**Hybrid crop-spraying drone, six rotors, 16 litres**

**Who and why**
- Buyer: a firm that rents spraying drones to farms by the day. Crews change, landings are rough and units come back dirty.
- Battery drones stop for charging. This one carries a petrol generator, so it works on from a fuel can.

**Goals and targets**
- Spray load 16 litres, emptied in 4 minutes or less, over a swath of at least 4 m
- Generator 9 kW on a 58 V supply
- 30 minutes of work between refuels
- After an engine stop at full weight, 2 minutes of powered flight to land
- 37 kg or less, empty with battery
- Build cost €15,000 or less

**Must fit**
- 1,800 mm between opposite motor shafts, to suit the firm's stands
- Filled from a hose nozzle of 50 mm diameter
- Folded by hand, without tools, into a trailer bay 1,600 x 1,250 mm and 850 mm high

**Use and environment**
- Heavy landings at three times take-off weight, spread over the landing gear
- Air up to 35 °C, crop chemicals, dust, daily hosing down
- A person beside it, or the pilot by radio, can cut the rotors. The pilot can also stop the engine alone and still land.
- A broken propeller blade or landing leg is changed with hand tools in 20 minutes

**Making**
- 100 a year
- The maker is a small metalworking and assembly shop. It can't laminate composites.
- Expensive hard tooling is affordable only for pieces under 200 mm long.

# The design

**1. What has to be lifted**

- I expect about 42 kg empty; with 16 kg of spray and 4 kg of fuel that is 62 kg. Each rotor holds 62 × 9.81 / 6 = 101 N in hover.
- Neighbouring shafts stand 900 mm apart. A 34 inch propeller, 431 mm in radius, leaves 38 mm between tips; a 36 inch one would overlap.
- Ideal hover power is 5.2 kW. At an assumed 0.62 overall, the motors draw 8.3 kW; fan, pumps and discs bring it to about 8.8 kW of the 9 available. With 30 inch propellers the motors alone would need 9.4 kW.
- Heavy landing: 3 × 62 × 9.81 / 4 = 456 N on each leg.

**2. Rotors without gears**

- A hover asks about 4.0 N m at 2,900 rpm. The direct-drive outrunner gives 4.4 N m rated and 7.6 N m peak, so peak thrust is 1.9 times hover, 193 N.
- The lower of two 6901 bearings takes the thrust. The upper one slides on a wave washer, so heat can't jam the pair.
- Each blade turns on an 8 mm shoulder screw between two aluminium plates.

**3. Engine under the nose, tank through the middle**

- The generator set is 210 mm tall. Under the tank's outlet, 238 mm above ground, it would clear the ground by 28 mm. It therefore hangs under the nose on four posts with rubber bushes.
- About 9.5 kg hangs 295 mm ahead of centre, 2.8 kg m. Battery and radiator on the tail return 1.6 kg m and a full spray tank 1.2 kg m.
- The tank's sump drops through both frame plates and drains to one point. A flat tank on the deck would stand some 40 mm taller and leave liquid in its corners.
- One flat radiator behind the tail, in free air, should shed 9.8 kW at 35 °C against 8.5 kW from the engine. Both are estimates to be tested.

**4. Aluminium, and what it costs in mass**

- Carbon would be lighter, but the shop can't laminate it and buying it in works against the cost aim. Two 2 mm plates of 6061, 60 mm apart, are joined by milled bulkheads and thin walls.
- Arm tubes are 40 mm, corner stubs 45 mm and the cross tube 50 mm, all with 1.5 mm walls. The worst is the cross tube: 193 N × 0.741 m = 143 N m, about 58 MPa at its screw hole. The hole's edge sees nearly three times that, so its fatigue life is still to be worked out.

**5. Arms that fold sideways**

- A side arm reaches 481 mm beyond its fold but sits only 430 mm above ground, so it can't fold down. All six fold sideways: 95° at the sides, 115° at the corners.
- A hinge pin that also locked the arm would take 193 × 0.481 = 93 N m over 22 mm. That is 4.2 kN on each ear, about 120 MPa of bearing pressure where a 6 mm pin sits in 5.9 mm of ear, shaking in every gust.
- Instead a hand-turned collar, M55 x 1.5, draws two broad faces together. The pin should carry only the folded arm, but tightened by hand the collar holds the faces shut only to 16 N m, so in hover the pin is loaded too. Polyurethane washers give it friction, and only an O-ring resists the collar's shaking loose.

**6. Legs that meet rough ground**

- The legs are 40 x 15 mm tubes, splayed 29° and screwed over plugs, so a bent one comes off.
- If the ground bears on the sole's outer edge, a front leg's bracket sees 456 N × 196 mm = 89 N m where the belly plate ends. Its section there, thinned by a 3 mm recess, has about 457 mm³: 195 MPa, under a yield of about 275.
- Plates and ribs inside the frame take the leg screws, because the 2 mm belly alone is too thin to thread.

**7. Spray at the side arms**

- Spinning-disc nozzles hang under the side rotors, 1,800 mm apart, in their downwash.
- Each disc flings 0.046 kg/s. At 12,000 rpm that takes 0.05 N m, and the seal about 0.02 N m more. The motor is rated at 0.08 N m.
- Against crop chemicals the tank is HDPE, the nozzle body acetal, its shaft seal FKM and the disc hard-anodised aluminium.

**8. Power, and three ways to stop**

- The generator's rectifier and a 14-cell, 10.5 Ah battery meet at one main contactor. Six fused leads fan out from a board between the plates.
- The tail button and the radio's stop channel open the contactor; the button also kills the engine. The stop channel obeys two senders: the pilot's, and a hand-held one that the ground crew carries. A separate radio command kills only the engine and leaves the rotors on the battery.
- Controls are fed from ahead of the contactor, so they stay alive after a stop.

**How the pieces are made**

- Plates, straps, ribs and hub tops: laser-cut. Walls, hanger and cradle: laser-cut 5052, bent where needed. No dedicated tools at 100 a year.
- Tubes, legs and rails: sawn and drilled in jigs.
- Forks, tongues, collars, motor bases and bells: turned, then milled. Bulkheads, clamps, feet and hub bases: milled.
- Pods and controller caps, 600 of each a year and under 200 mm long: moulded in ASA with draft.
- The canopy exceeds the hard-tooling limit, so it is vacuum formed. Tanks are rotationally moulded, with necks spin-welded on.
- Mufflers: welded 304 tube and sheet. Lamp housing: printed in PA12.

**Bought**

- Generator set, rectifier, contactor, battery, radiator with fan, and pumps
- Motor stators and magnets, speed controllers, blades, disc motors and bearings
- Flight electronics, throttle servo, stop button, hand-held stop sender, seals and fasteners

**Cables and hoses**

- Arm wires run inside the tubes and pass the fold beside the pin. Two loose turns behind each fork supply the length that folding takes.
- Plugs at the speed controllers let one be changed alone.
- Spray hoses, 8 mm, run outside the side arms under cable ties.

**Order of assembly**

1. Screw bulkheads, leg plates, ribs and landing gear to the belly plate.
2. Add posts, rails, electrics, pumps, hanger, cradle and board.
3. Slide in the tubes, stand the walls in their slots, close with the deck and pinch the bulkheads. Hang the radiator.
4. Pin the folds, fit collars and bond the joints.
5. Add arm tubes, controllers, motors, pods and nozzles.
6. Lift in the built-up engine, then fit fuel tank, battery and spray tank.
7. Fit lamps, avionics and canopy. Propellers go on last.

For service, the board comes out, tilted, through the opening in the deck.

**Check against the brief**

- 16 litres: met; the tank holds about 19 to the brim.
- Emptied in 4 minutes: 2.9 minutes at the pump's rated 5.5 l/min; to be tested with nozzles. Swath 4 m: to be tested.
- 9 kW and 58 V: met by the set's rating, but its output at 35 °C isn't shown. The hover reserve is only about 0.2 kW. Thin air uses it up and weakens the engine too, so climbs, and perhaps even a full-weight hover, draw on the battery. The output in that heat must be measured, and a larger set fitted if it falls short.
- 30 minutes: to be tested. At an assumed 0.5 kg of fuel per kWh, 3.7 kg lasts about 50.
- 2 minutes after an engine stop: 544 Wh / 8.8 kW gives 3.7 minutes from a full battery. Climbs must leave 8.8 × 2 / 60 = 0.29 kWh in it, so the flight controller has to guard that reserve; to be tested in flight.
- 37 kg: missed, about 42 kg estimated. This is the price of aluminium and of a generator and cooling sized to lift it. A question to the buyer: is 42 kg acceptable, or would the firm rather have a smaller spray load and generator?
- 1,800 mm between shafts: met, drawn at 2 × 900 mm.
- 50 mm nozzle: met, the neck is 60 mm inside.
- Folded size: met, about 1,430 x 1,110 mm and 728 mm high, in a bay of 1,600 x 1,250 and 850. Folding needs no tools.
- Heavy landing: the front leg brackets reach about 195 MPa; the whole gear is to be tested.
- 35 °C, chemicals, dust and hosing: to be tested. The board's 58 V terminals lie bare about 100 mm behind an open air window in the belly, so they need a splash cover, which isn't in the model yet.
- Stops: both radio commands are provided. The tail button alone would miss the stop for a person beside it: the blades sweep to 1,210 mm behind centre and the button sits 324 mm behind it, so a hand would have to reach 886 mm in beneath them. The ground crew's hand-held sender gives this stop from outside the rotors; to be tested.
- Blade or leg in 20 minutes: to be tested. Arm joints are bonded, so a bent arm is a workshop job.
- €15,000: not costed; the prices of bought units and made pieces must still be summed. Aluminium stock, laser-cut plates and few moulds serve it.

Trade-offs I accept:

- The fuel neck lies under the belly's edge and is filled by hose.
- As the spray runs out, the balance moves about 25 mm forward.

Two things I don't accept. First, the folds miss their need: an assumed hand torque of 5 N m preloads a fold by about 0.6 kN, which holds its faces shut against 16 N m where hover asks 49, so the collar can work loose and let an arm swing sideways in flight. Before release each fold must get a hand-lever clamp with a safety catch in place of the collar, made to hold the faces shut under 93 N m without the pin's help and tested for stiffness and wear; that adds mass. Over the faces' radius of 26.5 mm this takes a preload above 93 / 0.0265 = 3.5 kN, at which they just tip open. Still to be worked out are a lever that gives it by hand, its seats on fork and tongue, and its room beside the hoses and the folded arm. The model still has the collars.

Second, the discs clear the ground by only 30 mm, so stubble can reach them. They hang some 600 mm outside the feet, where a tilt of 3° sets them down. The 267 mm drop tubes must be shortened, and the swath tested at that height.

design.py (build123d, millimetres) builds the pieces and their assembly, and ends with product, the parts list, where each made piece names the folder of its shop programs. Its other words: bodies: what moves as one, the first standing still; joins: how the copies of a body hold; joints: a tree, each at 0 in the pose drawn; stops: copies that meet at the end of a range; loops: pins that close a linkage; couples: gears, screws, belts and cables; cables: drawn only; order: each copy with the way it comes from, and how far; show: about six seconds of the product at work; carries: the load of its use; yearly: how many are made in a year; spec: the ratings, loads, sizes and flows of such a product; drives: what moves each axis; tools: tool points with their payload; balances: it walks, flies, swims or balances. Part 1 of 5:

FILE: design.py
"""Hybrid crop-spraying hexacopter: 1800 wheelbase, 16 litres, 9 kW petrol generator. The nose points to -y."""

import math
from collections import namedtuple
from functools import cache

from build123d import *


# ---------------------------------------------------------------- threads and holes
PITCH = {3: 0.5, 4: 0.7, 5: 0.8, 6: 1, 8: 1.25}
CLEAR = {3: 3.4, 4: 4.5, 5: 5.5, 6: 6.6}
CLINCH = {3: (4.2, 6.3, 1.5), 4: (5.4, 7.9, 2)}  # self-clinching nuts in the plates: hole, body, height
LEAD_IN, PRESS, BEARING_PRESS, BEARING_SLIDE = 0.5, 0.02, 0.01, 0.02
SEAT_PLAY = 0.2  # of a slit clamp over its drawn tube

# ---------------------------------------------------------------- arms
ARM_Z, ROTOR_R = 430, 900
# station: bearing of the motor; heading: of the tube; root, fold: from the motor inward; swing: of the fold; spin: +1 anticlockwise; prop: bearing of the blades
Arm = namedtuple("Arm", "name station heading root fold swing spin prop")
WAIST = 164  # half the frame's width
FRONT_HEADING, FRONT_ROOT, REAR_ROOT = 57, 508, 575
CORNER_FOLD, SIDE_FOLD = 320, 481
CORNER_SWING, SIDE_SWING = 115, 95  # the arms fold sideways, all the same way round
ARMS = [
    Arm("front right", 300, -FRONT_HEADING, FRONT_ROOT, CORNER_FOLD, CORNER_SWING, -1, 30),
    Arm("front left", 240, 180 + FRONT_HEADING, FRONT_ROOT, CORNER_FOLD, CORNER_SWING, 1, 68),
    Arm("rear right", 60, 60, REAR_ROOT, CORNER_FOLD, CORNER_SWING, -1, 84),
    Arm("rear left", 120, 120, REAR_ROOT, CORNER_FOLD, CORNER_SWING, 1, 46),
    Arm("right", 0, 0, ROTOR_R - WAIST, SIDE_FOLD, SIDE_SWING, 1, 145),
    Arm("left", 180, 180, ROTOR_R - WAIST, SIDE_FOLD, SIDE_SWING, -1, 60),
]
CORNER_ARMS, SIDE_ARMS = ARMS[:4], ARMS[4:]
FRONT_ARM, REAR_ARM, RIGHT_ARM = ARMS[0], ARMS[2], ARMS[4]
ARM_D, STUB_D, CROSS_D, TUBE_WALL = 40, 45, 50, 1.5
ARM_END, STUB_END = 26, 74  # past the motor's axis; inside the frame
TUBE_SCREW = 15  # from a tube's end
CROSS_PASS_X, CROSS_PASS_D, CROSS_ENTRY_X, CROSS_ENTRY_D = 118, 24, 60, 20  # wire ways

# ---------------------------------------------------------------- fold joint, z along the arm from its pin; its inside
# The collar is a union nut: its lip bears behind the fork's head and its thread draws the tongue onto the fork's face. Tightened by hand it holds them shut only to 16 N m, so in hover the pin is loaded too.
FOLD_THREAD, FOLD_PITCH, FOLD_BORE, FOLD_MOUTH, HEAD_D = 55, 1.5, 17, 1, 53
PIN_D, PIN_L, PIN_OFF = 6, 28, 17.5
BUSH_D, BUSH_L, BUSH_PROUD = 8, 6, 1
EAR_GAP, EAR_TIP, EAR_FLANK, KNUCKLE, KNUCKLE_R = 16.2, 7.5, 10, 13, 6
STOP_FLAT, SLOT_REACH = 8.5, 22  # from the pin: the knuckle's flat, which lands on the floor of the fork's slot; that slot's ends
FRICTION_D, FRICTION_BORE, FRICTION_T = 15, 7.7, 2  # two washers, squeezed a fifth between knuckle and ears, hold a folded arm with about 7 N m
FORK_HEAD, BARREL_D, FORK_BARREL, FORK_WEB, FORK_RECESS_D, STOP_RING_BORE, STOP_RING_T = 10, 50, 59, 16, 44, 47, 3
TONGUE_STEP, TONGUE_STEP_X, TONGUE_SEAT = 15, 4, 26
SPIGOT, SPIGOT_WALL = 35, 4
BOND_GAP, TUBE_GAP = 0.1, 0.3  # for glue, on the diameter: between machined faces; against a drawn tube or a cut edge
DRAG_RING, DRAG_CORD, DRAG_GROOVE, DRAG_Z = 49.5, 1.5, 2, -14.5  # an O-ring in the lip grips the barrel and resists the collar's shaking loose, but can't rule it out
COLLAR_D, COLLAR_BACK, COLLAR_FRONT, COLLAR_THREAD, COLLAR_BORE, LIP_BORE, COLLAR_RIM, COLLAR_GROOVE = 60, 17, 24, 13, 53.4, 50.3, 4, 2.5
FLUTES, FLUTE_D, FLUTE_DEPTH = 14, 10, 1
FORK_SEAT, FLUTE_L = FORK_BARREL + STOP_RING_T, COLLAR_FRONT + COLLAR_BACK - COLLAR_RIM - 1
COLLAR_TRAVEL = FORK_BARREL - COLLAR_BACK
SLACK_Z, SLACK_L, SLACK_R = -235, 140, 13  # the loom lies in two loose turns behind the fork

# ---------------------------------------------------------------- frame
PLATE, FRAME_GAP = 2, 60
DECK_Z, BELLY_Z = ARM_Z + FRAME_GAP / 2 + PLATE, ARM_Z - FRAME_GAP / 2 - PLATE
BULKHEAD_W, BULKHEAD_T, BULKHEAD_PITCH, BULKHEAD_SCREW, SLIT = 76, 10, 60, 32, 2.5
WALL, WALL_INSET, TAB_L, TAB_PLAY = 1.5, 4, 16, 0.4
WALL_RELIEF = (20, 0.8)  # at each wall's ends, so that the plates follow the bulkheads as these close
FRONT_WALL_Y, TAIL_WALL_Y, FRONT_KNEE_Y, REAR_KNEE_Y = -370, 296, -228, 110
DECK_NOSE = [(54, -465), (131, -433)]
DECK_TAIL = [(122, 302), (100, 346)]  # carries the battery
WELL_Y, WELL, WELL_R, COAMING = -210, (136, 130), 20, (2, 4)  # the board comes out through this opening; its rubber rim keeps spills out

# ---------------------------------------------------------------- landing gear
LEG_W, LEG_T, LEG_WALL, LEG_SPLAY, LEG_PLAY = 40, 15, 1.5, 29, 0.3
LEG_TOP, LEG_BOTTOM, LEG_PLUG = 18, 58, 35  # along the leg: from the belly, from the floor, inside the tube
FRONT_LEG_Y, FRONT_LEG_HEADING, REAR_LEG_Y, REAR_LEG_HEADING = -372, -48, 231, 41
BRACKET_L, BRACKET_T, BRACKET_ROWS, BRACKET_SIDE = 79, 12, (-48, -72), 13
BRACKET_SCREWS = [(x, y) for x in BRACKET_ROWS for y in (-BRACKET_SIDE, BRACKET_SIDE)]
LEG_PLATE_T, LEG_PLATE_SIDES, RIB_L, RIB_T, RIB_TAB, RIB_WINDOW, RIB_PLAY = 5, (-37, 33), 32, 8, 10, (14, 36), 0.2  # they take the legs' moment into the frame
RIB_X = sum(BRACKET_ROWS) / 2
ANKLE_R, INSTEP_R, TOE_L, TOE_T = 30, 20, 90, 8
ANKLE_SCREWS, HIP_SCREWS = [(12, -11), (12, 11), (26, 0)], [(10, 0), (25, 0)]  # from the tube's end, across
SKID_X, SKID_W, SKID_T, SKID_SEAT, SKID_SCREW = 284, 40, 3, 68, 9
LEG_RUN = BELLY_Z * math.tan(math.radians(LEG_SPLAY))
LEG_L = round(BELLY_Z / math.cos(math.radians(LEG_SPLAY)) - LEG_TOP - LEG_BOTTOM)

# ---------------------------------------------------------------- motor mount and pod, from the tube's axis under the motor
CLAMP_X, CLAMP_BOLT, CLAMP_W, CLAMP_T, CLAMP_LUG = 16, 24, 58, 8, 16
CLAMP_TOP, POD_BOTTOM, POD_WALL, POD_SCREW = 23, -34, 2, 12
MOTOR_Z = CLAMP_TOP + PLATE
# height, nose, tail, half width, half width at the tail, nose radius, rise of the inside
POD_ROWS = [(CLAMP_TOP, 58, -72, 48, 29, 38, 1), (2, 57, -71.3, 47.2, 28.3, 37, 1), (-5, 53, -71, 38, 27.5, 27, 1),
            (-24, 42.5, -70.3, 35.5, 26.5, 21, 1.7), (-27, 41, -57, 35, 26, 20.5, 1.7), (POD_BOTTOM, 37, -45, 33.5, 25.5, 19, POD_WALL)]
POD_WAIST_X, POD_DRAIN, POD_PLUG_X = -25, 8, 27
POD_BOSSES, POD_BOSS_D, TAPPING_HOLE, TAPPING_DEPTH = [(-50, 32.5), (-50, -32.5)], 6, 2.3, 10
NAV_Z, NAV_W, NAV_H = -15, 22, 8
MOTOR_WIRE_X, WIRE_HOLE, LARGE_HOLE = -30, 16, 28

# ---------------------------------------------------------------- motor and propeller, z from the motor plate; their inside
MOTOR_D, BASE_FOOT_D, BASE_D, BASE_H, BASE_TUBE_D, BASE_WINDOW, BASE_SPOKE = 113, 82, 96, 9, 30, (17.5, 40), 10
STATOR_D, STATOR_Z, STACK_Z, STACK, SLOTS, POLES, AIR_GAP = 100, 15, 20, 16, 36, 42, 0.6
RING_Z, RING_TOP, RING_BORE = 13, 44, 107.4
BELL_TOP, BELL_TOP_D, BELL_SKIN, BELL_BORE, BELL_SEAT_D, BELL_SEAT = 57, 104, 2.5, 100, 48, 61
VENTS, VENT_R, VENT_Z, VENT_RIB = 12, 49, 47.5, 3
BEARING_BORE, BEARING_D, BEARING_W, BEARING_RACE = 12, 24, 6, 15.8  # ball bearing 6901
LOWER_BEARING_Z, SHIM = 8, 0.5
WAVE_D, WAVE_BORE, WAVE_T, WAVE_H = 23.6, 19, 0.3, 1.2  # the lower bearing takes the thrust; the upper one slides on this washer, 60 N
UPPER_BEARING_Z = BELL_TOP - BELL_SKIN - SHIM - BEARING_W
SPACER_D, SPACER_BORE, SPACER_L = 15, 12.2, UPPER_BEARING_Z - LOWER_BEARING_Z - BEARING_W
SHAFT_HEAD_D, SHAFT_HEAD, PILOT_D, PILOT = 16, 2, 10, 11
HUB_T, HUB_TOP_T, HUB_BOSS_D, HUB_WAIST_D, HUB_CIRCLE, PIVOT = 7, 4, 36, 44, 26, 42
ROOT_W, ROOT_T, ROOT_L, BLADE_WASHER, ROOT_BUSH_D = 26, 10, 34, 1.6, 10
PIVOT_D, PIVOT_L, PIVOT_RECESS, NUT_WASHER = 8, 20, (13.5, 3.5), (18, 6.4, 1.6)  # shoulder screw ISO 7379: its ground shank lies in both hub plates
HUB_W = ROOT_W - 2  # the washers are as wide: they carry the blade's bending
HUB_GAP = ROOT_T + 2 * BLADE_WASHER
BLADE_Z = BELL_SEAT + HUB_T + HUB_GAP / 2
BLADE_SWING = round(180 - math.degrees(math.asin((HUB_BOSS_D + ROOT_W) / 2 / PIVOT)), 1)
# from the pivot: station, chord, thickness, twist, leading edge ahead, its height
BLADE_ROWS = [(31, 24, 8, 4, 12, 1), (58, 50, 8, 17, 19, 5), (90, 70, 7.5, 20, 25, 7), (130, 73, 7, 18, 26, 7), (180, 66, 6, 15, 24, 6.5),
              (235, 56, 5, 12, 21, 6), (290, 46, 4, 10, 17, 6), (335, 36, 3, 9, 13, 6), (368, 26, 2.4, 8, 8, 5.5)]
WINGLET_ROWS = [BLADE_ROWS[-1], (378, 20, 2.2, 8, 4, 0), (389, 9, 2, 8, -3, -12)]

# ---------------------------------------------------------------- speed controller, from the motor inward
ESC_X, ESC_L, ESC_W, ESC_H, ESC_GRIP = -162.5, 109, 46, 31, 7
CAP_W, CAP_WALL, CAP_Z, CAP_FLAT, CAP_TIP, CAP_LUG, CAP_SCREW, CAP_DRAFT = 51, 2, 16, 16, 27, 4, 21.5, 1
OUTER_CAP, INNER_CAP = (42, 27), (53, 46)  # length, place of the strap
STRAP_T, STRAP_WALL, STRAP_GAP, STRAP_PLAY = 6, 3.5, 0.3, 0.3
CAP_TOP_SCREWS = [(4, 18), (4, -18)]
OUTER_CAP_X, INNER_CAP_X = ESC_X + ESC_L / 2 - ESC_GRIP, ESC_X - ESC_L / 2 + ESC_GRIP
ESC_WIRE, ESC_HOLE = 10, 16  # holes in the tube beyond each end
BULLET_D, BULLET_L, BULLET_CUP, SUPPLY_BULLET_X, PHASE_BULLET_X = 7, 26, 4, -292, -74  # plugs inside the tube, slim enough to pass the fold and every grommet
SUPPLY_BULLETS, PHASE_BULLETS = [(-4, 0), (4, 0)], [(-7.5, -3), (0, -3), (7.5, -3)]

# ---------------------------------------------------------------- canopy, z from the deck
CANOPY_WALL, CANOPY_R, CANOPY_DRAFT, CANOPY_REAR = 2, 6, 3, -85
CANOPY_PLAN = [(0, -456), (50, -456), (122, -425), (144, -345), (144, -40)]
SKIRT_PLAN, SKIRT_H, SKIRT_LEAN = [(0, -463), (52, -463), (127, -430), (148, -346), (148, -40)], 30, 20
RIM_PLAN = [(52.5, -464.5), (128.5, -431), (149.5, -346), (159, -290), (159, -40)]
# facets, each by three points that run anticlockwise seen from outside
CANOPY_ROOF = [((0, -452, 84), (50, -452, 84), (0, -320, 103)), ((0, -320, 103), (50, -320, 103), (0, -85, 111)),
               ((119, -423, 72), (141, -345, 70), (107, -424, 89)), ((141, -345, 70), (140, -85, 88), (122, -85, 112))]
SPINE = [((0, -452, 90), (50, -452, 90), (0, -310, 110)), ((0, -310, 110), (50, -310, 110), (0, -85, 114)),
         ((52, -452, 83), (104, -190, 107), (46, -452, 90))]
ARCH_Y, ARCH_W, ARCH_H = -385, 52, 56
CANOPY_SEAL, CANOPY_SEAL_Z, CANOPY_SEAL_SQUEEZE = (220, 10, 16), 98, 2.8  # foam under the roof's edge bears on the tank and leads spills off sideways
RIM_SCREWS = [(x, y) for x in (-154, 154) for y in (-250, -110)]
LAMP_FACE_Y, LAMP_Z, LAMP_BOX, LAMP_BOX_DEPTH, LAMP_X, LAMP_D, LAMP_L, LENS_D = -482, 439, (136, 52), 42, 41, 25, 22, 14
LAMP_SCREWS = [(-20, -446), (20, -446)]
ANTENNA_AT, ANTENNA_HEADING, ANTENNA_Z, ANTENNA_REACH, ANTENNA_H = (122, -390), -15, 36, 63, 216
ANTENNA_SCREWS = [(-16, -7), (-16, 7)]
GPS_X, GPS_Z, GPS_D, GPS_H, MAST_D, GPS_CLAMP_T = -300, 566, 82, 17, 6, 10

# ---------------------------------------------------------------- tanks
TANK_WALL, TANK_R, TANK_HALF, TANK_FRONT, TANK_REAR, TANK_TOP = 3, 18, 128, -118, 243, 688
TANK_SLOPES = [((0, TANK_FRONT, 592), (50, TANK_FRONT, 592), (0, -92, 620)), ((0, -92, 620), (50, -92, 620), (0, 18, TANK_TOP)),
               ((0, TANK_REAR, 560), (-50, TANK_REAR, 560), (0, 176, 636)), ((0, 176, 636), (-50, 176, 636), (0, 122, TANK_TOP)),
               ((TANK_HALF, 0, 600), (TANK_HALF, 50, 600), (104, 0, TANK_TOP))]
NECK_Y, NECK_D, NECK_TOP, NECK_PITCH, TANK_CAP_D, TANK_CAP_H = 72, 70, 724, 5, 90, 30
SUMP_Y, SUMP, SUMP_KNEE, SUMP_Z, SUMP_FLOOR, SUMP_R = 125, (184, 170), 372, 301, 64, 24  # its lower part
SPOUT_D, SPOUT_Z, SPOUT_PITCH, TANK_NUT_H, OUTLET_THREAD, OUTLET_TAIL = 32, 258, 3, 9, 16, 20
NECK_WALL, NECK_FLANGE = 5, 3  # necks and spout are spin-welded into holes in the tanks
CRADLE_W, CRADLE_SPAN, CRADLE_Z, FLANGE_L, TANK_WASHER = 50, 194, 292, 22, (48, 32.5, 3)
SUMP_PLAY, SUMP_TRIM, TRIM_WALL, TANK_PAD_AT = 5, (8, 2), 2, (95, -55)  # room for the moulding's scatter; the tank stands on the trim's lip and two pads
SUMP_OPENING, TANK_Z = [side + 2 * SUMP_PLAY for side in SUMP], DECK_Z + SUMP_TRIM[1]
FUEL_Y, FUEL_Z, FUEL, FUEL_R, FUEL_WALL = -92, 160, (390, 115, 132), 15, 3
FILLER_X, FILLER_D, FILLER_H, FILLER_PITCH, FUEL_CAP_D, FUEL_CAP_H = 152, 45, 36, 4, 56, 24
SENDER_TAILS, SENDER_TAIL_Z = (-8, 8), 12  # feed and return, on the cap of a second neck
HANGER_SPAN, HANGER_W, BAND_W, BAND_T, FUEL_BAND_X = 190, 85, 20, 1.5, 75
PAD = (30, 80, 2)  # rubber pads keep tanks and battery from sliding
FUEL_TOP = FUEL_Z + FUEL[2]

# ---------------------------------------------------------------- generator set, from the crankshaft at its mounting face
ENGINE_Y, ENGINE_Z = -295, 303
POST_X, POST_Y, POST_D = 118, 63, 18
BAR_L, BAR_W, BAR_T, ENGINE_BOLT_X = 300, 32, 8, 70
BAR_WINDOWS, BAR_WINDOW_W = [(0, 34), (47, 28), (-47, 28), (90, 22), (-90, 22)], 16  # place and length
ISOLATOR_D, ISOLATOR_T, ISOLATOR_NECK, CUP_D, CUP_T = 26, 6, 16, 32, 3
POST_Z = ENGINE_Z + BAR_T + ISOLATOR_T + CUP_T
CYLINDERS, PORT_Y, PORT_BOLT = [(70, -72), (-70, -42)], -42, 22  # place of each exhaust port across, and its height
INTAKE_Z, INTAKE_D, FILTER_Y, THROTTLE_Y, SERVO_Y = -51, 38, -110, -93, -137
LEVER, HORN_Z, LEVER_T, LINK_T, THROTTLE_SWING = 16, -7, 5, 6, 40
LINK_Z, LEVER_Z = HORN_Z - LINK_T / 2, HORN_Z - LINK_T - LEVER_T
SERVO_CASE, SERVO_AXIS, SERVO_EARS, SERVO_EAR_T, SERVO_HOLES = (40.4, 20, 36.7), 10.1, 54.5, 2.5, [(x, y) for x in (-14.65, 34.85) for y in (5, -5)]  # standard hobby servo
SERVO_PLATE_X = 25
MUFFLER_Y, MUFFLER_D, MUFFLER_H, MUFFLER_WALL, MUFFLER_BELOW = -145, 55, 143, 1, 76
OUTLET_TIP, OUTLET_L, SMALL_OUTLET, LARGE_OUTLET, SMALL_OUTLET_Z, LARGE_OUTLET_Z = 56, 33, 14, 18, (23, 124), 49
HEADER_D, HEADER_IN, PORT_FLANGE_T, GASKET_T, WELD_GAP = 22, 23, 4, 1, 0.2
FLANGE_Y = PORT_Y - GASKET_T
HEADER_L = FLANGE_Y - MUFFLER_Y - HEADER_IN - PORT_FLANGE_T / 2
RECTIFIER_AT, RECTIFIER = (140, 97), (45, 120, 64)
FILTER_NECK, PUMP_Y, PUMP_X, PUMP_EARS, EAR_T = (44, 12), -185, 50, 22, 3

# ---------------------------------------------------------------- cooling: one flat radiator behind the tank, in free air, its fan blowing down with the wash
RADIATOR_Y, RADIATOR, CORE_W, FAN_D, FAN_T = 432, (260, 240, 32), 230, 220, 40  # 0.055 m2 of core sheds 9.8 kW in air of 35 C; the engine gives it 8.5
RAIL_X, RAIL, RAIL_ENDS, RAIL_BELLY_Y, RAIL_RADIATOR_Y = 123, (8, 12), (242, 470), (250, 283), (330, 460)
COOLANT_AT, COOLANT_D, COOLANT_H, COOLANT_THREAD = (-94, 378), 44, 66, 16  # the expansion tank is the circuit's highest point, its cap open to the sky
RADIATOR_TOP = BELLY_Z - RAIL[1]

# ---------------------------------------------------------------- nozzles
STANDOFF, SOCKET_D, SOCKET_T, SOCKET_L, DROP_D, DROP_WALL, DROP_SEAT = 20, 56, 4, 18, 25, 1, 15
SOCKET_Z = ARM_Z + POD_BOTTOM - STANDOFF
CONE_TOP, NOZZLE_Z, NOZZLE_RING, NOZZLE_D, NOZZLE_BOLT_R, CONE_FLANGE = 120, 87, 5, 58, 25, 5
NOZZLE_FLARE_D, NOZZLE_RIM_Z, NOZZLE_CHAMBER, NOZZLE_ROOF_Z, NOZZLE_CHANNEL_R = 76, 41, 31, 52, 20.5  # its inside
NOZZLE_MOTOR_D, NOZZLE_MOTOR_H, NOZZLE_MOTOR_HOLES = 27.9, 29, [(8, 0), (-8, 0), (0, 9.5), (0, -9.5)]  # outrunner 2216
# The plate leads the motor's heat into cone and tube, and its pilots centre the motor on the body's seal
NOZZLE_MOTOR_Z, MOTOR_PILOT, BODY_PILOT, CONE_PILOT, HUB_PILOT, PILOT_PLAY = 91, (25.6, 3), (38, 2), (35, 4), (7, 3), 0.04
HUB_TOP = NOZZLE_MOTOR_Z - NOZZLE_MOTOR_H
SEAL_BORE, SEAL_D, SEAL_W = 10, 22, 7
DISC_D, DISC_Z, DISC_BOTTOM, DISC_WELL_D, DISC_GROOVES = 58, 40, 30, 48, 24
INLET_Z, INLET_THREAD, INLET_PITCH = 72, 9.73, 0.907  # G1/8
INLET_SEAT_D, INLET_Y = 16, NOZZLE_D / 2 - 1.2  # a flat for the elbow's seal
HOSE_D, INNER_TIE_X, OUTER_TIE_X = 8, 250, ROTOR_R - 320
DROP_L = SOCKET_Z - SOCKET_T - (CONE_TOP - DROP_SEAT)

# ---------------------------------------------------------------- electrics
BATTERY_Y, BATTERY, BATTERY_BAND_Y, BATTERY_PAD_X = 295, (168, 93, 100), (272, 318), 55
BOARD_Y, BOARD, BOARD_T, BOARD_POST, BOARD_HOLES = WELL_Y, (140, 120), 3.2, 8, [(x, y) for x in (-60, 60) for y in (-51, 51)]
ARM_SOCKETS, ARM_POLES = [(58, -26), (-58, -26), (58, 0), (-58, 0), (58, 26), (-58, 26)], 10.9  # XT90, in the order of the arms
TERMINALS, TERMINAL, LUG_T, LUG_L, LUG_Z = [(-14, 47), (14, 47)], (16, 16, 16), 2.5, 34, 6.5  # M8, plus and minus
TERMINAL_PINS, TERMINAL_HOLE = [(2.54 * (i - 2.5), 2.54 * (j - 2.5)) for i in range(6) for j in range(6)], 1.5
STANDBY_SOCKET, DRIVER_FEED, POWER_FEED, ENGINE_FEED = (-37, 52), (37, 52), (-44, 41), (-18, -53)  # XT30
LAMP_SOCKETS = [(x, y) for y in (-46, -54) for x in (4, 14, 24, 34)]  # JST XH
SOCKET_H, ARM_PLUG, SMALL_PLUG = 10.2, (21, 10, 14), (10.2, 5.2, 9)
BOARD_Z = BELLY_Z + PLATE + BOARD_POST
BOARD_TOP = BOARD_Z + BOARD_T
CONTACTOR, CONTACTOR_HOLE = (84, 70, 32), (0, -96)
TRAY, TRAY_FEET, DAMPER = (180, 140), [(x, y) for x in (-78, 78) for y in (-58, 58)], 15
TRAY_Z = DECK_Z + DAMPER
TRAY_TOP = TRAY_Z + WALL
FLIGHT_AT, RADIO_AT, POWER_AT, DRIVER_AT, ECU_AT = (0, -215), (-58, -228), (-58, -180), (58, -205), (0, -335)
RADAR_AT, RADAR, RADAR_EARS, RADAR_DROP = (-140, 100), (44, 60, 16), 38, 80  # beside the sump, behind the fuel tank
BATTERY_HOLE, BATTERY_PLUG, STATUS_AT = (-103, 276), (30, 16, 44), (185, -49, 332)

# ---------------------------------------------------------------- stop button in the tail wall, as sold
STOP_Z, STOP_HOLE = ARM_Z, 16.2
EMERGENCY_STOP_D = 16  # threaded body in the hole
EMERGENCY_STOP_COLLAR = 20  # collar diameter
EMERGENCY_STOP_COLLAR_H = 5  # collar height
EMERGENCY_STOP_HEAD = 30  # mushroom head diameter
EMERGENCY_STOP_HEAD_H = 14  # head height
EMERGENCY_STOP_RISE = 27  # head's top above the panel, without a key
EMERGENCY_STOP_TRAVEL = 4  # travel to the latch
EMERGENCY_STOP_KEY_D = 0  # lock barrel in the head, 0 for twist release
EMERGENCY_STOP_PANEL = 2  # panel thickness that it is drawn for
EMERGENCY_STOP_MAX_PANEL = 3.5  # thickest panel
EMERGENCY_STOP_NUT = 20  # fixing ring diameter
EMERGENCY_STOP_NUT_H = 4  # fixing ring height
EMERGENCY_STOP_DEEP = 28  # depth behind the panel's front, without solder tabs
EMERGENCY_STOP_BLOCK_W = 8.8  # width of one contact block
EMERGENCY_STOP_BLOCK_L = 17.8  # length of the contact blocks
EMERGENCY_STOP_BLOCKS = 2  # contact blocks side by side
EMERGENCY_STOP_SCREW = 0  # head of a terminal screw, turned from behind (0: solder tabs)
EMERGENCY_STOP_TERM_W = 2.8  # solder tab's width (0: screw terminals)
EMERGENCY_STOP_TERM_T = 0.5  # solder tab's thickness
EMERGENCY_STOP_TERM_L = 6  # solder tab's length

UP, DOWN = (Align.CENTER, Align.CENTER, Align.MIN), (Align.CENTER, Align.CENTER, Align.MAX)
FLIP = Rot(180, 0, 0)
OUTWARD = Location(Plane((0, 0, 0), (0, 1, 0), (1, 0, 0)))  # z along an arm, x toward its fold pin, y up
UPRIGHT = Rot(90, 0, 0)  # y up


# ================================================================ places
def polar(radius, degrees):
    return radius * math.cos(math.radians(degrees)), radius * math.sin(math.radians(degrees))


def facing(point, normal):
    return Location(Plane(point, z_dir=normal))


def on_arm(arm, x=0, y=0, z=0):
    """From the tube's axis under the motor: x outward, z up."""
    return Pos(*polar(ROTOR_R, arm.station), ARM_Z) * Rot(0, 0, arm.heading) * Pos(x, y, z)


def along_arm(arm, x):
    return on_arm(arm, x) * OUTWARD


def on_rotor(arm, x=0, y=0, z=0):
    return Pos(*polar(ROTOR_R, arm.station), ARM_Z + MOTOR_Z) * Rot(0, 0, arm.prop) * Pos(x, y, z)


def on_nozzle(arm, x=0, y=0, z=0):
    return Pos(*polar(ROTOR_R, arm.station), 0) * Pos(x, y, z)


def on_engine(x=0, y=0, z=0):
    return Pos(x, ENGINE_Y + y, ENGINE_Z + z)


def plan(place):
    return round(place.position.X, 3), round(place.position.Y, 3)


def both_sides(points):
    return [(side * x, y) for side in (1, -1) for x, y in points]


def closed(right_half):
    return right_half + [(-x, y) for x, y in reversed(right_half)]


def at_root(arm, inward, across):
    return plan(on_arm(arm, -arm.root - inward, across))


def down_leg(distance, out=0):
    """In a leg's own plane, from where its axis leaves the belly: down the leg, and out from its axis."""
    (c, s) = polar(1, LEG_SPLAY)
    return distance * s + out * c, out * s - distance * c


def leg_top(y, heading, side):
    x = SKID_X - polar(LEG_RUN - SKID_SEAT, heading)[0]
    return Pos(side * x, y, BELLY_Z) * Rot(0, 0, heading if side > 0 else 180 - heading)


def on_leg(leg, distance, across=0, out=0):
    """z up the leg's axis, x out of its wide face."""
    return leg * Rot(0, -LEG_SPLAY, 0) * Pos(out, across, -distance)


def on_foot(leg, x=0, z=0):
    return leg * Pos(LEG_RUN + x, 0, z - BELLY_Z)


LEGS = [leg_top(y, heading, side) for side in (1, -1) for y, heading in ((FRONT_LEG_Y, FRONT_LEG_HEADING), (REAR_LEG_Y, REAR_LEG_HEADING))]
CORNER_BULKHEADS = [along_arm(arm, -arm.root - BULKHEAD_T - inward) for arm in CORNER_ARMS for inward in (0, BULKHEAD_PITCH)]
SIDE_BULKHEADS = [along_arm(arm, -arm.root - BULKHEAD_T) for arm in SIDE_ARMS]
PINCH_SCREWS, PLAIN_SCREWS = ([plan(b * Pos(side * BULKHEAD_SCREW, 0, BULKHEAD_T / 2)) for b in CORNER_BULKHEADS + SIDE_BULKHEADS] for side in (1, -1))
CLOCK_SCREWS = [plan(b * Pos(0, 0, BULKHEAD_T / 2)) for b in CORNER_BULKHEADS[::2] + SIDE_BULKHEADS]  # their tips enter the tubes and keep the motors upright
LEG_SCREWS = [plan(leg * Pos(x, y)) for leg in LEGS for x, y in BRACKET_SCREWS]
RIBS = [leg * Pos(RIB_X, y, PLATE + FRAME_GAP / 2) for leg in LEGS[1::2] for y in (-BRACKET_SIDE, BRACKET_SIDE)]
POSTS = [(x, ENGINE_Y + y) for y in (-POST_Y, POST_Y) for x in (POST_X, -POST_X)]
PILLARS, HANGER_SCREWS = (both_sides([(HANGER_SPAN / 2 + FLANGE_L - 9, FUEL_Y + y)]) for y in (-30, 30))  # pillars here and over the posts hang fuel and engine from the deck too
CRADLE_SCREWS = both_sides([(15, SUMP_Y + way * (CRADLE_SPAN / 2 + FLANGE_L - 9)) for way in (-1, 1)])
RECTIFIER_STUDS, CONTACTOR_STUDS, SMALL_PUMPS = [(0, -45), (0, 45)], [(-34, -15), (34, -15)], both_sides([(PUMP_X, PUMP_Y)])
UNIT_SCREWS = [(x + u, y - v) for (x, y), studs in ((RECTIFIER_AT, RECTIFIER_STUDS), ((0, FUEL_Y), CONTACTOR_STUDS)) for u, v in studs]
PUMP_SCREWS = [(x, y + way * PUMP_EARS) for x, y in SMALL_PUMPS for way in (1, -1)]
RADAR_SCREWS = [(RADAR_AT[0], RADAR_AT[1] + way * RADAR_EARS) for way in (1, -1)]
RAIL_SCREWS, RADIATOR_SCREWS = (both_sides([(RAIL_X, y) for y in row]) for row in (RAIL_BELLY_Y, RAIL_RADIATOR_Y))
ANTENNAS = [Pos(side * ANTENNA_AT[0], ANTENNA_AT[1], DECK_Z) * Rot(0, 0, ANTENNA_HEADING if side > 0 else 180 - ANTENNA_HEADING) for side in (1, -1)]
DECK_NUTS = RIM_SCREWS + [plan(antenna * Pos(p)) for antenna in ANTENNAS for p in ANTENNA_SCREWS]
SPRAY_PUMP_Y, SPRAY_PUMP_Z, SPRAY_PUMP_STUDS = SUMP_Y + CRADLE_SPAN / 2 + PLATE / 2, 345, [(-15, 0), (15, 0)]
HARNESS_HOLES, PUMP_HOLES = both_sides([(100, -180)]), both_sides([(72, -44)])

# centre lines of the bent strips; each wall has a tab above and below at the given shares of each run
WALL_X, WALL_END = WAIST - WALL_INSET, BULKHEAD_W / 2 + 0.5
FRONT_WALL = [(-137.5, FRONT_WALL_Y), (137.5, FRONT_WALL_Y)]
TAIL_WALL = [(-126, TAIL_WALL_Y), (126, TAIL_WALL_Y)]
FRONT_SIDE_WALL = [at_root(FRONT_ARM, BULKHEAD_T + 1, BULKHEAD_W / 2 - 2), (WALL_X, FRONT_KNEE_Y), (WALL_X, -WALL_END)]
REAR_SIDE_WALL = [(WALL_X, WALL_END), (WALL_X, REAR_KNEE_Y), at_root(REAR_ARM, BULKHEAD_T + 1, 2 - BULKHEAD_W / 2)]
WALL_TABS = {"front": [(0.15, 0.5, 0.85)], "tail": [(0.15, 0.5, 0.85)], "front side": [(0.3,), (0.25, 0.8)], "rear side": [(0.4,), (0.35, 0.8)]}
WALL_LINES = {"front": FRONT_WALL, "tail": TAIL_WALL, "front side": FRONT_SIDE_WALL, "rear side": REAR_SIDE_WALL}


def hat(span, depth, thickness):
    return closed([(span / 2 + FLANGE_L, -thickness / 2), (span / 2, -thickness / 2), (span / 2, -depth)])


HANGER_LINE = hat(HANGER_SPAN, BELLY_Z - FUEL_TOP - PAD[2] - WALL / 2, WALL)
CRADLE_LINE = hat(CRADLE_SPAN, BELLY_Z - CRADLE_Z, PLATE)
ANTENNA_FOOT_W, ANTENNA_SHIELD = 26, 62  # the bracket closes the canopy's arch from inside
ANTENNA_LINE = [(-23, PLATE / 2), (-PLATE / 2, PLATE / 2), (-PLATE / 2, ANTENNA_SHIELD)]


# ================================================================ features that many pieces share
def outline(points, plane=Plane.XY, radii=()):
    """A polygon; radii rounds its corners, one figure for each."""
    with BuildSketch() as sketch:
        area = sum(a[0] * b[1] - a[1] * b[0] for a, b in zip(points, points[1:] + points[:1]))
        Polygon(*(points if area > 0 else points[::-1]), align=None)
        for point, radius in zip(points, radii):
            if radius:
                fillet(sketch.vertices().sort_by_distance((*point, 0))[0], radius)
    return plane * sketch.sketch


def turn(*runs):
    """Revolves the half section made of these runs of (radius, z)."""
    revolve(outline([point for run in runs for point in run], Plane.XZ), Axis.Z)


def bore(diameter, depth):
    Cylinder(diameter / 2, depth, align=DOWN, mode=Mode.SUBTRACT)


def tapped(size, depth):
    bore(size, depth)
    bore(size - PITCH[size], depth + 3 * PITCH[size])


def holes(points, diameter):
    with Locations(*points):
        Circle(diameter / 2, mode=Mode.SUBTRACT)


def ring(outside, inside, height, z=0):
    with BuildPart() as piece:
        with Locations((0, 0, z)):
            Cylinder(outside / 2, height, align=UP)
            Cylinder(inside / 2, height, align=UP, mode=Mode.SUBTRACT)
    return piece.part


def strip(line, thickness):
    """Section of a bent strip with an inner radius of one and a half thicknesses."""
    with BuildSketch() as section:
        with BuildLine():
            FilletPolyline(*line, radius=2 * thickness) if len(line) > 2 else Line(*line)
        trace(line_width=thickness)
    return section.sketch


def through(a, b, c):
    return Plane(a, z_dir=(Vector(b) - Vector(a)).cross(Vector(c) - Vector(a)))


def leaning(points, degrees):
    """Planes that rise from a line of points and lean in from the upright."""
    planes = []
    for a, b in zip(points, points[1:]):
        out = Vector(b[1] - a[1], a[0] - b[0]).normalized()
        planes.append(Plane((*a, 0), z_dir=out + Vector(0, 0, math.tan(math.radians(degrees)))))
    return planes


def faceted(low, high, planes, radius, wall=0):
    """A box cut back by planes on both sides of x = 0, with all edges rounded; with wall, the room inside it."""
    with BuildPart() as body:
        with Locations((Vector(low) + Vector(high)) / 2):
            Box(*(b - a - 2 * radius for a, b in zip(low, high)))
        for plane in planes:
            for side in (1, -1) if abs(plane.z_dir.X) > 1e-6 else (1,):
                origin, normal = (Vector(side * v.X, v.Y, v.Z) for v in (plane.origin, plane.z_dir))
                split(bisect_by=Plane(origin - normal * radius, z_dir=normal), keep=Keep.BOTTOM)
        offset(amount=radius - wall, kind=Kind.ARC)
    return body.part


def sector(inner, outer, start, end, rib, radius):
    """A window between two radii and two ribs, with round corners."""
    with BuildSketch() as window:
        Circle(outer)
        Circle(inner, mode=Mode.SUBTRACT)
        for angle, way in ((start, -1), (end, 1)):
            with Locations(Rot(0, 0, angle) * Pos(0, way * (2 * outer - rib / 2))):
                Rectangle(4 * outer, 4 * outer, mode=Mode.SUBTRACT)
        fillet(window.vertices(), radius)
    return window.sketch


# ================================================================ covers and tanks
@cache
def canopy_body(wall=0):
    low, high, sides = (-200, -500, -40), (200, -20, 150), leaning(CANOPY_PLAN, CANOPY_DRAFT)
    with BuildPart() as body:
        add(faceted(low, high, sides + [through(*f) for f in CANOPY_ROOF], CANOPY_R, wall))
        add(faceted((-110, -500, 60), (110, -30, 150), [through(*f) for f in SPINE] + [p.offset(-0.5) for p in sides[:2]], CANOPY_R, wall))
        add(faceted((-200, -500, -20), (200, -30, SKIRT_H + 10), leaning(SKIRT_PLAN[:3], SKIRT_LEAN) + leaning(SKIRT_PLAN[2:], SKIRT_LEAN / 2), CANOPY_R, wall))
    return body.part


def canopy_rim():
    return outline(closed(RIM_PLAN), radii=[CANOPY_R + 1.5] * 2 * len(RIM_PLAN))


def canopy_notch():
    """The roof is cut back round the tank's front."""
    with BuildSketch() as notch:
        with Locations((0, TANK_FRONT - 3 + 100)):
            RectangleRounded(2 * TANK_HALF + 6, 200, TANK_R + 3)
    return notch.sketch


def canopy_arch():
    with BuildSketch(Plane.YZ) as arch:
        with Locations((ARCH_Y, 0)):
            SlotOverall(2 * ARCH_H, ARCH_W, rotation=90)
    return arch.sketch


@cache
def make_canopy():
    with BuildPart() as canopy:
        add(canopy_body())
        split(bisect_by=Plane.XY, keep=Keep.TOP)
        extrude(canopy_rim(), CANOPY_WALL, dir=(0, 0, 1))
        add(canopy_body(CANOPY_WALL), mode=Mode.SUBTRACT)
        split(bisect_by=Plane.XZ.offset(-CANOPY_REAR), keep=Keep.TOP)
        extrude(Pos(0, 0, 60) * canopy_notch(), 80, mode=Mode.SUBTRACT)
        extrude(canopy_arch(), 200, both=True, mode=Mode.SUBTRACT)
        with Locations(*[(x, y, CANOPY_WALL) for x, y in RIM_SCREWS]):
            bore(CLEAR[3], CANOPY_WALL)
    return canopy.part


@cache
def spray_tank_body(wall=0):
    half_x, half_y = SUMP[0] / 2, SUMP[1] / 2
    edge = SUMP_FLOOR / 2
    funnel = [through((edge, SUMP_Y, SUMP_Z), (edge, SUMP_Y + 10, SUMP_Z), (half_x, SUMP_Y, SUMP_KNEE))]
    funnel += [through((0, SUMP_Y + way * edge, SUMP_Z), (-10 * way, SUMP_Y + way * edge, SUMP_Z), (0, SUMP_Y + way * half_y, SUMP_KNEE)) for way in (-1, 1)]
    with BuildPart() as body:
        add(faceted((-TANK_HALF, TANK_FRONT, TANK_Z), (TANK_HALF, TANK_REAR, TANK_TOP), [through(*f) for f in TANK_SLOPES], TANK_R, wall))
        add(faceted((-half_x, SUMP_Y - half_y, SUMP_Z), (half_x, SUMP_Y + half_y, DECK_Z + 60), funnel, SUMP_R, wall))
        if wall:  # the wall stays even round the sump's root
            floor = body.faces().filter_by(Plane.XY).filter_by_position(Axis.Z, TANK_Z, TANK_Z + 2 * wall)[0]
            fillet(floor.inner_wires()[0].edges(), wall)
    return body.part


SPRAY_NECK, SPRAY_SPOUT = Pos(0, NECK_Y, TANK_TOP), Pos(0, SUMP_Y, SUMP_Z) * FLIP
FUEL_NECKS = [Pos(x, 0, FUEL[2]) for x in (FILLER_X, -FILLER_X)]


@cache
def make_spray_tank():
    with BuildPart() as tank:
        add(spray_tank_body())
        add(spray_tank_body(TANK_WALL), mode=Mode.SUBTRACT)
        for place, neck in ((SPRAY_NECK, NECK_D), (SPRAY_SPOUT, SPOUT_D)):
            with Locations(place):
                bore(neck - NECK_WALL, 2 * TANK_WALL)
    return tank.part


@cache
def fuel_tank_body(wall=0):
    return faceted((-FUEL[0] / 2, -FUEL[1] / 2, 0), (FUEL[0] / 2, FUEL[1] / 2, FUEL[2]), [], FUEL_R, wall)


@cache
def make_fuel_tank():
    with BuildPart() as tank:
        add(fuel_tank_body())
        add(fuel_tank_body(FUEL_WALL), mode=Mode.SUBTRACT)
        with Locations(*FUEL_NECKS):
            bore(FILLER_D - NECK_WALL, 2 * FUEL_WALL)
    return tank.part


def pod_section(row, wall=0):
    z, nose, tail, half, tail_half, radius, rise = row
    side = [(tail + wall, tail_half - wall), (POD_WAIST_X, half - wall), (nose - wall, half - wall)]
    radii = [5 - wall, 30 - wall, radius - wall]
    return outline([(x, -y) for x, y in side] + side[::-1], Plane.XY.offset(z + rise * bool(wall)), radii + radii[::-1])


@cache
def pod_body(wall=0):
    with BuildPart() as body:
        loft([pod_section(row, wall) for row in POD_ROWS], ruled=True)
    return body.part


def nav_window(play=0):
    with BuildSketch(Plane.YZ.offset(30)) as window:
        with Locations((0, NAV_Z)):
            RectangleRounded(NAV_W - play, NAV_H - play, 2.5)
    return window.sketch


def pod_bosses():
    """They stand on the pod's shoulder and take the motor plate's rear screws."""
    with BuildPart() as bosses:
        with BuildSketch(Plane.XY.offset(CLAMP_TOP)):
            with Locations(*POD_BOSSES):
                Circle(POD_BOSS_D / 2)
        extrude(amount=POD_ROWS[3][0] - CLAMP_TOP, taper=-0.5)
        add(pod_body(), mode=Mode.INTERSECT)
    return bosses.part


@cache
def make_pod():
    radius = ARM_D / 2 + 0.4
    with BuildPart() as pod:
        add(pod_body())
        add(pod_body(POD_WALL), mode=Mode.SUBTRACT)
        add(pod_bosses())
        with Locations(*[(x, y, CLAMP_TOP) for x, y in POD_BOSSES]):
            bore(TAPPING_HOLE, TAPPING_DEPTH)
        with BuildSketch(Plane.YZ.offset(-64)):
            Circle(radius)
            add(outline(closed([(radius, 0), (radius + 1, 30)])))
        extrude(amount=-12, mode=Mode.SUBTRACT)
        extrude(nav_window(), 40, mode=Mode.SUBTRACT)
        with Locations((0, 0, POD_BOTTOM + POD_WALL)):
            with Locations((0, 0), (POD_PLUG_X, 0)):
                bore(POD_DRAIN, POD_WALL)
            with GridLocations(2 * CLAMP_X, 2 * POD_SCREW, 2, 2):
                bore(CLEAR[4], POD_WALL)
    return pod.part


def cap_body(length, wall=0):
    """A controller cap, or with wall the room in it, from the face at which the controller enters."""
    top, start = ARM_D / 2 + ESC_H + CAP_WALL, -bool(wall)
    lean = math.tan(math.radians(CAP_DRAFT))
    with BuildPart() as body:
        with Locations((start, 0, CAP_Z + start)):
            Box(length - start, CAP_W, top - wall - CAP_Z - start, align=(Align.MIN, Align.CENTER, Align.MIN))
        cuts = [Plane((0, side * CAP_W / 2, CAP_Z), z_dir=(0, side, lean / 2)) for side in (1, -1)]
        cuts += [Plane((length, 0, CAP_Z), z_dir=(1, 0, lean)), through((length, 0, CAP_TIP), (length, 1, CAP_TIP), (CAP_FLAT, 0, top))]
        for plane in cuts + [Plane((0, 0, CAP_Z), z_dir=(-1, 0, lean))] * (not wall):
            split(bisect_by=plane.offset(-wall), keep=Keep.BOTTOM)
    return body.part


def cap_notches(strap, wall=0):
    """The recesses in which the strap's screws sit."""
    with BuildPart() as notches:
        for side in (1, -1):
            with BuildSketch(Plane.XY.offset(CAP_Z + (-2 if wall else CAP_LUG))):
                with Locations((strap, side * (CAP_SCREW + 6))):
                    SlotCenterToCenter(12, 6.6 + 2 * wall, rotation=90)
            extrude(amount=42, taper=-CAP_DRAFT)
    return notches.part


def cap_room(length, strap):
    """All that is open from below."""
    with BuildPart() as room:
        add(cap_body(length, CAP_WALL))
        add(cap_notches(strap, 2), mode=Mode.SUBTRACT)
        for side in (1, -1):  # ribs stop the controller
            with BuildSketch(Plane.XY.offset(CAP_Z - 2)):
                with Locations((ESC_GRIP + 0.9, side * 23)):
                    Rectangle(1, 10)
            extrude(amount=40, taper=-0.6 * CAP_DRAFT, mode=Mode.SUBTRACT)
        with BuildSketch(Plane.XY.offset(CAP_Z - 2)):  # this rib bears on the tube over the strap
            with Locations((strap + 0.6, 0)):
                Rectangle(1, CAP_W)
        extrude(amount=40, taper=-0.6 * CAP_DRAFT, mode=Mode.SUBTRACT)
        Cylinder(ARM_D / 2, 3 * length, rotation=(0, 90, 0))
    return room.part


def controller_cap(length, strap):
    with BuildPart() as cap:
        add(cap_body(length))
        add(cap_room(length, strap), mode=Mode.SUBTRACT)
        add(cap_notches(strap), mode=Mode.SUBTRACT)
        with Locations(*[(strap, side * CAP_SCREW, CAP_Z + CAP_LUG) for side in (1, -1)]):
            bore(CLEAR[3], CAP_LUG)
        with Locations(*[(x, y, ARM_D / 2 + ESC_H + CAP_WALL) for x, y in CAP_TOP_SCREWS]):
            bore(CLEAR[3], CAP_WALL)
    return cap.part


@cache
def make_outer_cap():
    return controller_cap(*OUTER_CAP)


@cache
def make_inner_cap():
    return controller_cap(*INNER_CAP)


@cache
def make_lamp_housing():
    """z points ahead, y up."""
    under_deck = DECK_Z - PLATE - LAMP_Z
    with BuildPart() as housing:
        with BuildSketch():
            SlotOverall(*LAMP_BOX)
        extrude(amount=-LAMP_BOX_DEPTH)
        fillet(housing.faces().sort_by(Axis.Z)[-1].edges(), 5)
        with Locations((0, under_deck, LAMP_FACE_Y - DECK_NOSE[0][1] + 0.5)):
            Box(LAMP_BOX[0], 20, LAMP_BOX_DEPTH, align=(Align.CENTER, Align.MIN, Align.MAX), mode=Mode.SUBTRACT)
        with Locations((LAMP_X, 0), (-LAMP_X, 0)):
            bore(LAMP_D + 0.3, LAMP_L)
            bore(LAMP_D - 5, LAMP_BOX_DEPTH)
        bore(LENS_D + 0.3, LAMP_L)
        bore(LENS_D - 4, LAMP_BOX_DEPTH)
        with Locations((0, -2, -LAMP_L - 3)):  # open at the back
            Box(92, 30, LAMP_BOX_DEPTH, align=DOWN, mode=Mode.SUBTRACT)
        with Locations(*[facing((x, under_deck, LAMP_FACE_Y - y), (0, 1, 0)) for x, y in LAMP_SCREWS]):
            bore(TAPPING_HOLE, 10)
    return housing.part


# ================================================================ frame
def tab_places(name):
    line = [Vector(p) for p in WALL_LINES[name]]
    return [Pos(a + (b - a) * share) * Rot(0, 0, math.degrees(math.atan2((b - a).Y, (b - a).X)))
            for a, b, shares in zip(line, line[1:], WALL_TABS[name]) for share in shares]


def frame_wall(name):
    with BuildPart() as wall:
        extrude(strip(WALL_LINES[name], WALL), FRAME_GAP / 2, both=True)
        line = WALL_LINES[name]
        for end, inner in ((line[0], line[1]), (line[-1], line[-2])):
            along = Rot(0, 0, math.degrees(math.atan2(inner[1] - end[1], inner[0] - end[0])))
            with Locations(*[Pos(*end, z) * along for z in (FRAME_GAP / 2, -FRAME_GAP / 2)]):
                Box(2 * WALL_RELIEF[0], 2 * WALL, 2 * WALL_RELIEF[1], mode=Mode.SUBTRACT)
        with Locations(*tab_places(name)):
            Box(TAB_L, WALL, FRAME_GAP + 2 * PLATE)
        if name == "tail":
            with Locations(facing((0, TAIL_WALL_Y + WALL, STOP_Z - ARM_Z), (0, 1, 0))):
                bore(STOP_HOLE, 2 * WALL)
    return wall.part


@cache
def make_front_wall():
    return frame_wall("front")


@cache
def make_tail_wall():
    return frame_wall("tail")


@cache
def make_front_side_wall():
    return frame_wall("front side")


@cache
def make_rear_side_wall():
    return frame_wall("rear side")

def frame_plate(nose, tail):
    """What deck and belly share: the outline round the arm roots, the slots of walls and ribs, the screws of bulkheads and pillars, and the sump's opening."""
    half = BULKHEAD_W / 2 + 2
    side = [at_root(FRONT_ARM, -1, -half), at_root(FRONT_ARM, -1, half + 3), (WAIST, FRONT_KNEE_Y), (WAIST, REAR_KNEE_Y),
            at_root(REAR_ARM, -1, -half - 1), at_root(REAR_ARM, -1, half)]
    points = closed(nose + side + tail)
    with BuildSketch() as plate:
        add(outline(points, radii=[3] * len(points)))
        for name in WALL_LINES:
            for turned in (Rot(0, 0, 0), Rot(0, 180, 0))[:1 + ("side" in name)]:
                with Locations(*[turned * place * turned for place in tab_places(name)]):
                    Rectangle(TAB_L + TAB_PLAY, WALL + TAB_PLAY, mode=Mode.SUBTRACT)
        with Locations(*[Pos(0, 0, -ARM_Z) * rib for rib in RIBS]):
            Rectangle(RIB_TAB + RIB_PLAY, RIB_T + TAB_PLAY, mode=Mode.SUBTRACT)
        holes(PINCH_SCREWS + PLAIN_SCREWS + PILLARS, CLEAR[4])
        holes(POSTS, CLEAR[6])
        holes([BATTERY_HOLE], LARGE_HOLE)
        with Locations((0, SUMP_Y)):
            RectangleRounded(*SUMP_OPENING, SUMP_R + SUMP_PLAY, mode=Mode.SUBTRACT)
    return plate.sketch


@cache
def make_deck_plate():
    with BuildPart() as deck:
        with BuildSketch():
            add(frame_plate(DECK_NOSE, DECK_TAIL))
            with Locations((0, WELL_Y)):
                RectangleRounded(*WELL, WELL_R, mode=Mode.SUBTRACT)
                holes(TRAY_FEET, CLINCH[4][0])
            with Locations((0, -51)):  # with the tank out, a key reaches the contactor's screws
                RectangleRounded(156, 96, 20, mode=Mode.SUBTRACT)
            holes(UNIT_SCREWS[:2], 9)  # for the rectifier's screws
            holes(CLOCK_SCREWS, CLEAR[4])
            with Locations((0, -408)):  # the lamps' leads pass here
                SlotOverall(130, 44, mode=Mode.SUBTRACT)
            with Locations(*both_sides([(BATTERY[0] / 2 + BAND_T / 2, y) for y in BATTERY_BAND_Y])):
                Rectangle(4, BAND_W + TAB_PLAY, mode=Mode.SUBTRACT)
            holes(DECK_NUTS, CLINCH[3][0])
            holes(LAMP_SCREWS, CLEAR[3])
        extrude(amount=PLATE)
    return deck.part


@cache
def make_belly_plate():
    with BuildPart() as belly:
        with BuildSketch():
            add(frame_plate([], []))
            with Locations((0, ENGINE_Y - 10)):  # air for the generator
                RectangleRounded(140, 70, 25, mode=Mode.SUBTRACT)
            holes(LEG_SCREWS + HANGER_SCREWS + CRADLE_SCREWS + UNIT_SCREWS + RAIL_SCREWS, CLEAR[4])
            holes(PUMP_SCREWS + RADAR_SCREWS, CLINCH[4][0])
            holes(HARNESS_HOLES + [CONTACTOR_HOLE], LARGE_HOLE)
            holes(PUMP_HOLES, WIRE_HOLE)
            with Locations((0, BOARD_Y)):
                holes(BOARD_HOLES, CLINCH[3][0])
        extrude(amount=PLATE)
    return belly.part


def tube_seat(tube, start, end):
    """A slit clamp's bore along z, with a lead-in at both faces."""
    radius = (tube + SEAT_PLAY) / 2
    section = [(0, start), (radius + LEAD_IN, start), (radius, start + LEAD_IN), (radius, end - LEAD_IN), (radius + LEAD_IN, end), (0, end)]
    revolve(outline(section, Plane.XZ), Axis.Z, mode=Mode.SUBTRACT)


def bulkhead(tube):
    """Clamps a tube between the plates: the long screw on the slit side draws it shut."""
    top = FRAME_GAP / 2
    with BuildPart() as block:
        with BuildSketch():
            RectangleRounded(BULKHEAD_W, FRAME_GAP, 1)
            Rectangle(BULKHEAD_W, SLIT, align=(Align.MIN, Align.CENTER), mode=Mode.SUBTRACT)
        extrude(amount=BULKHEAD_T)
        tube_seat(tube, 0, BULKHEAD_T)
        with Locations(*[facing((x, y, BULKHEAD_T / 2), (0, y, 0)) for x, y in ((-BULKHEAD_SCREW, top), (-BULKHEAD_SCREW, -top))]):
            tapped(4, 12)
        with Locations(facing((0, top, BULKHEAD_T / 2), (0, 1, 0))):
            bore(4, top)
        with Locations(facing((BULKHEAD_SCREW, top, BULKHEAD_T / 2), (0, 1, 0))):
            bore(CLEAR[4], top)
            bore(4, FRAME_GAP)
    return block.part


@cache
def make_corner_bulkhead():
    return bulkhead(STUB_D)


@cache
def make_side_bulkhead():
    return bulkhead(CROSS_D)


def tube_screws(diameter, z, side=1):
    """One screw from above and one from the side."""
    return [facing((0, diameter / 2, z), (0, 1, 0)), facing((side * diameter / 2, 0, z), (side, 0, 0))]


STUB_CLOCK, CROSS_CLOCK = STUB_END - BULKHEAD_T / 2, WAIST - BULKHEAD_T / 2


def stub(arm):
    length = arm.root + STUB_END - arm.fold - FORK_SEAT
    with BuildPart() as tube:
        add(ring(STUB_D, STUB_D - 2 * TUBE_WALL, length))
        with Locations(*tube_screws(STUB_D, length - TUBE_SCREW), tube_screws(STUB_D, STUB_CLOCK)[0]):
            bore(CLEAR[4], 5)
    return tube.part


@cache
def make_front_stub():
    return stub(FRONT_ARM)


@cache
def make_rear_stub():
    return stub(REAR_ARM)


@cache
def make_cross_tube():
    half = ROTOR_R - SIDE_FOLD - FORK_SEAT
    with BuildPart() as tube:
        add(ring(CROSS_D, CROSS_D - 2 * TUBE_WALL, 2 * half, -half))
        for side in (1, -1):
            with Locations(*tube_screws(CROSS_D, side * (half - TUBE_SCREW), side), tube_screws(CROSS_D, side * CROSS_CLOCK)[0]):
                bore(CLEAR[4], 5)
            with Locations(facing((-CROSS_D / 2, 0, side * CROSS_PASS_X), (-1, 0, 0))):
                bore(CROSS_PASS_D, CROSS_D)
            with Locations(facing((-CROSS_D / 2, 0, side * CROSS_ENTRY_X), (-1, 0, 0))):
                bore(CROSS_ENTRY_D, 10)
    return tube.part


# ================================================================ landing gear
PLUG_T, PLUG_W = LEG_T - 2 * LEG_WALL - LEG_PLAY, LEG_W - 2 * LEG_WALL - LEG_PLAY
LEG_AXIS = Rot(0, -LEG_SPLAY, 0)
FOOT_SEAT = BELLY_Z / math.cos(math.radians(LEG_SPLAY)) - LEG_TOP - LEG_L  # from the floor up the leg to the tube's end


def leg_face(distance, across, out):
    return LEG_AXIS * facing((out, across, -distance), (1, 0, 0))


def leg_crossing(z, out):
    """Where a face of the plug, so far out from the axis, crosses the height z."""
    c, s = polar(1, LEG_SPLAY)
    return (out - z * s) / c, z


@cache
def make_leg():
    with BuildPart() as leg:
        with BuildSketch():
            RectangleRounded(LEG_T, LEG_W, LEG_WALL)
            Rectangle(LEG_T - 2 * LEG_WALL, LEG_W - 2 * LEG_WALL, mode=Mode.SUBTRACT)
        extrude(amount=-LEG_L)
        with Locations(*[facing((LEG_T / 2, y, -z), (1, 0, 0)) for z, y in HIP_SCREWS + [(LEG_L - z, y) for z, y in ANKLE_SCREWS]]):
            bore(CLEAR[4], 3)
    return leg.part


def leg_bracket_outline():
    half, end = PLUG_T / 2, LEG_TOP + LEG_PLUG
    points = [(-BRACKET_L, 0), leg_crossing(0, half), down_leg(end, half), down_leg(end, -half), leg_crossing(-BRACKET_T, -half), (-BRACKET_L, -BRACKET_T)]
    return outline(points, Plane.XZ, [0, 1, 1.5, 1.5, 6.5, 3])


def leg_bracket_recess():
    """Clears a bulkhead screw"""
    with BuildSketch() as recess:
        with Locations((-24, 0)):
            RectangleRounded(24, 32, 4.5)
    return recess.sketch


@cache
def make_leg_bracket():
    half = PLUG_T / 2
    with BuildPart() as bracket:
        extrude(leg_bracket_outline(), LEG_W / 2, both=True)
        with Locations(*[LEG_AXIS * Pos(0, side * (PLUG_W / 2 + 5), -LEG_TOP) for side in (1, -1)]):
            Box(LEG_T, 10, 2 * LEG_PLUG, align=DOWN, mode=Mode.SUBTRACT)
        extrude(leg_bracket_recess(), -3, mode=Mode.SUBTRACT)
        with Locations(*BRACKET_SCREWS):
            bore(CLEAR[4], BRACKET_T)
        with Locations(*[leg_face(LEG_TOP + z, y, half) for z, y in HIP_SCREWS]):
            bore(4, PLUG_T)
    return bracket.part


@cache
def make_leg_plate():
    """Lies between a front arm's two bulkheads, where they are screwed to the belly, and takes the leg's screws"""
    corners = [at_root(FRONT_ARM, inward, across) for inward, sides in ((BULKHEAD_T + 0.5, LEG_PLATE_SIDES), (BULKHEAD_PITCH - 0.5, LEG_PLATE_SIDES[::-1])) for across in sides]
    with BuildPart() as plate:
        with BuildSketch():
            add(outline(corners, radii=[3] * 4))
            holes(LEG_SCREWS[:4], 4)
        extrude(amount=LEG_PLATE_T / 2, both=True)
    return plate.part


RIB_SCREWS = [facing((x - RIB_X, -FRAME_GAP / 2, 0), (0, -1, 0)) for x in BRACKET_ROWS]
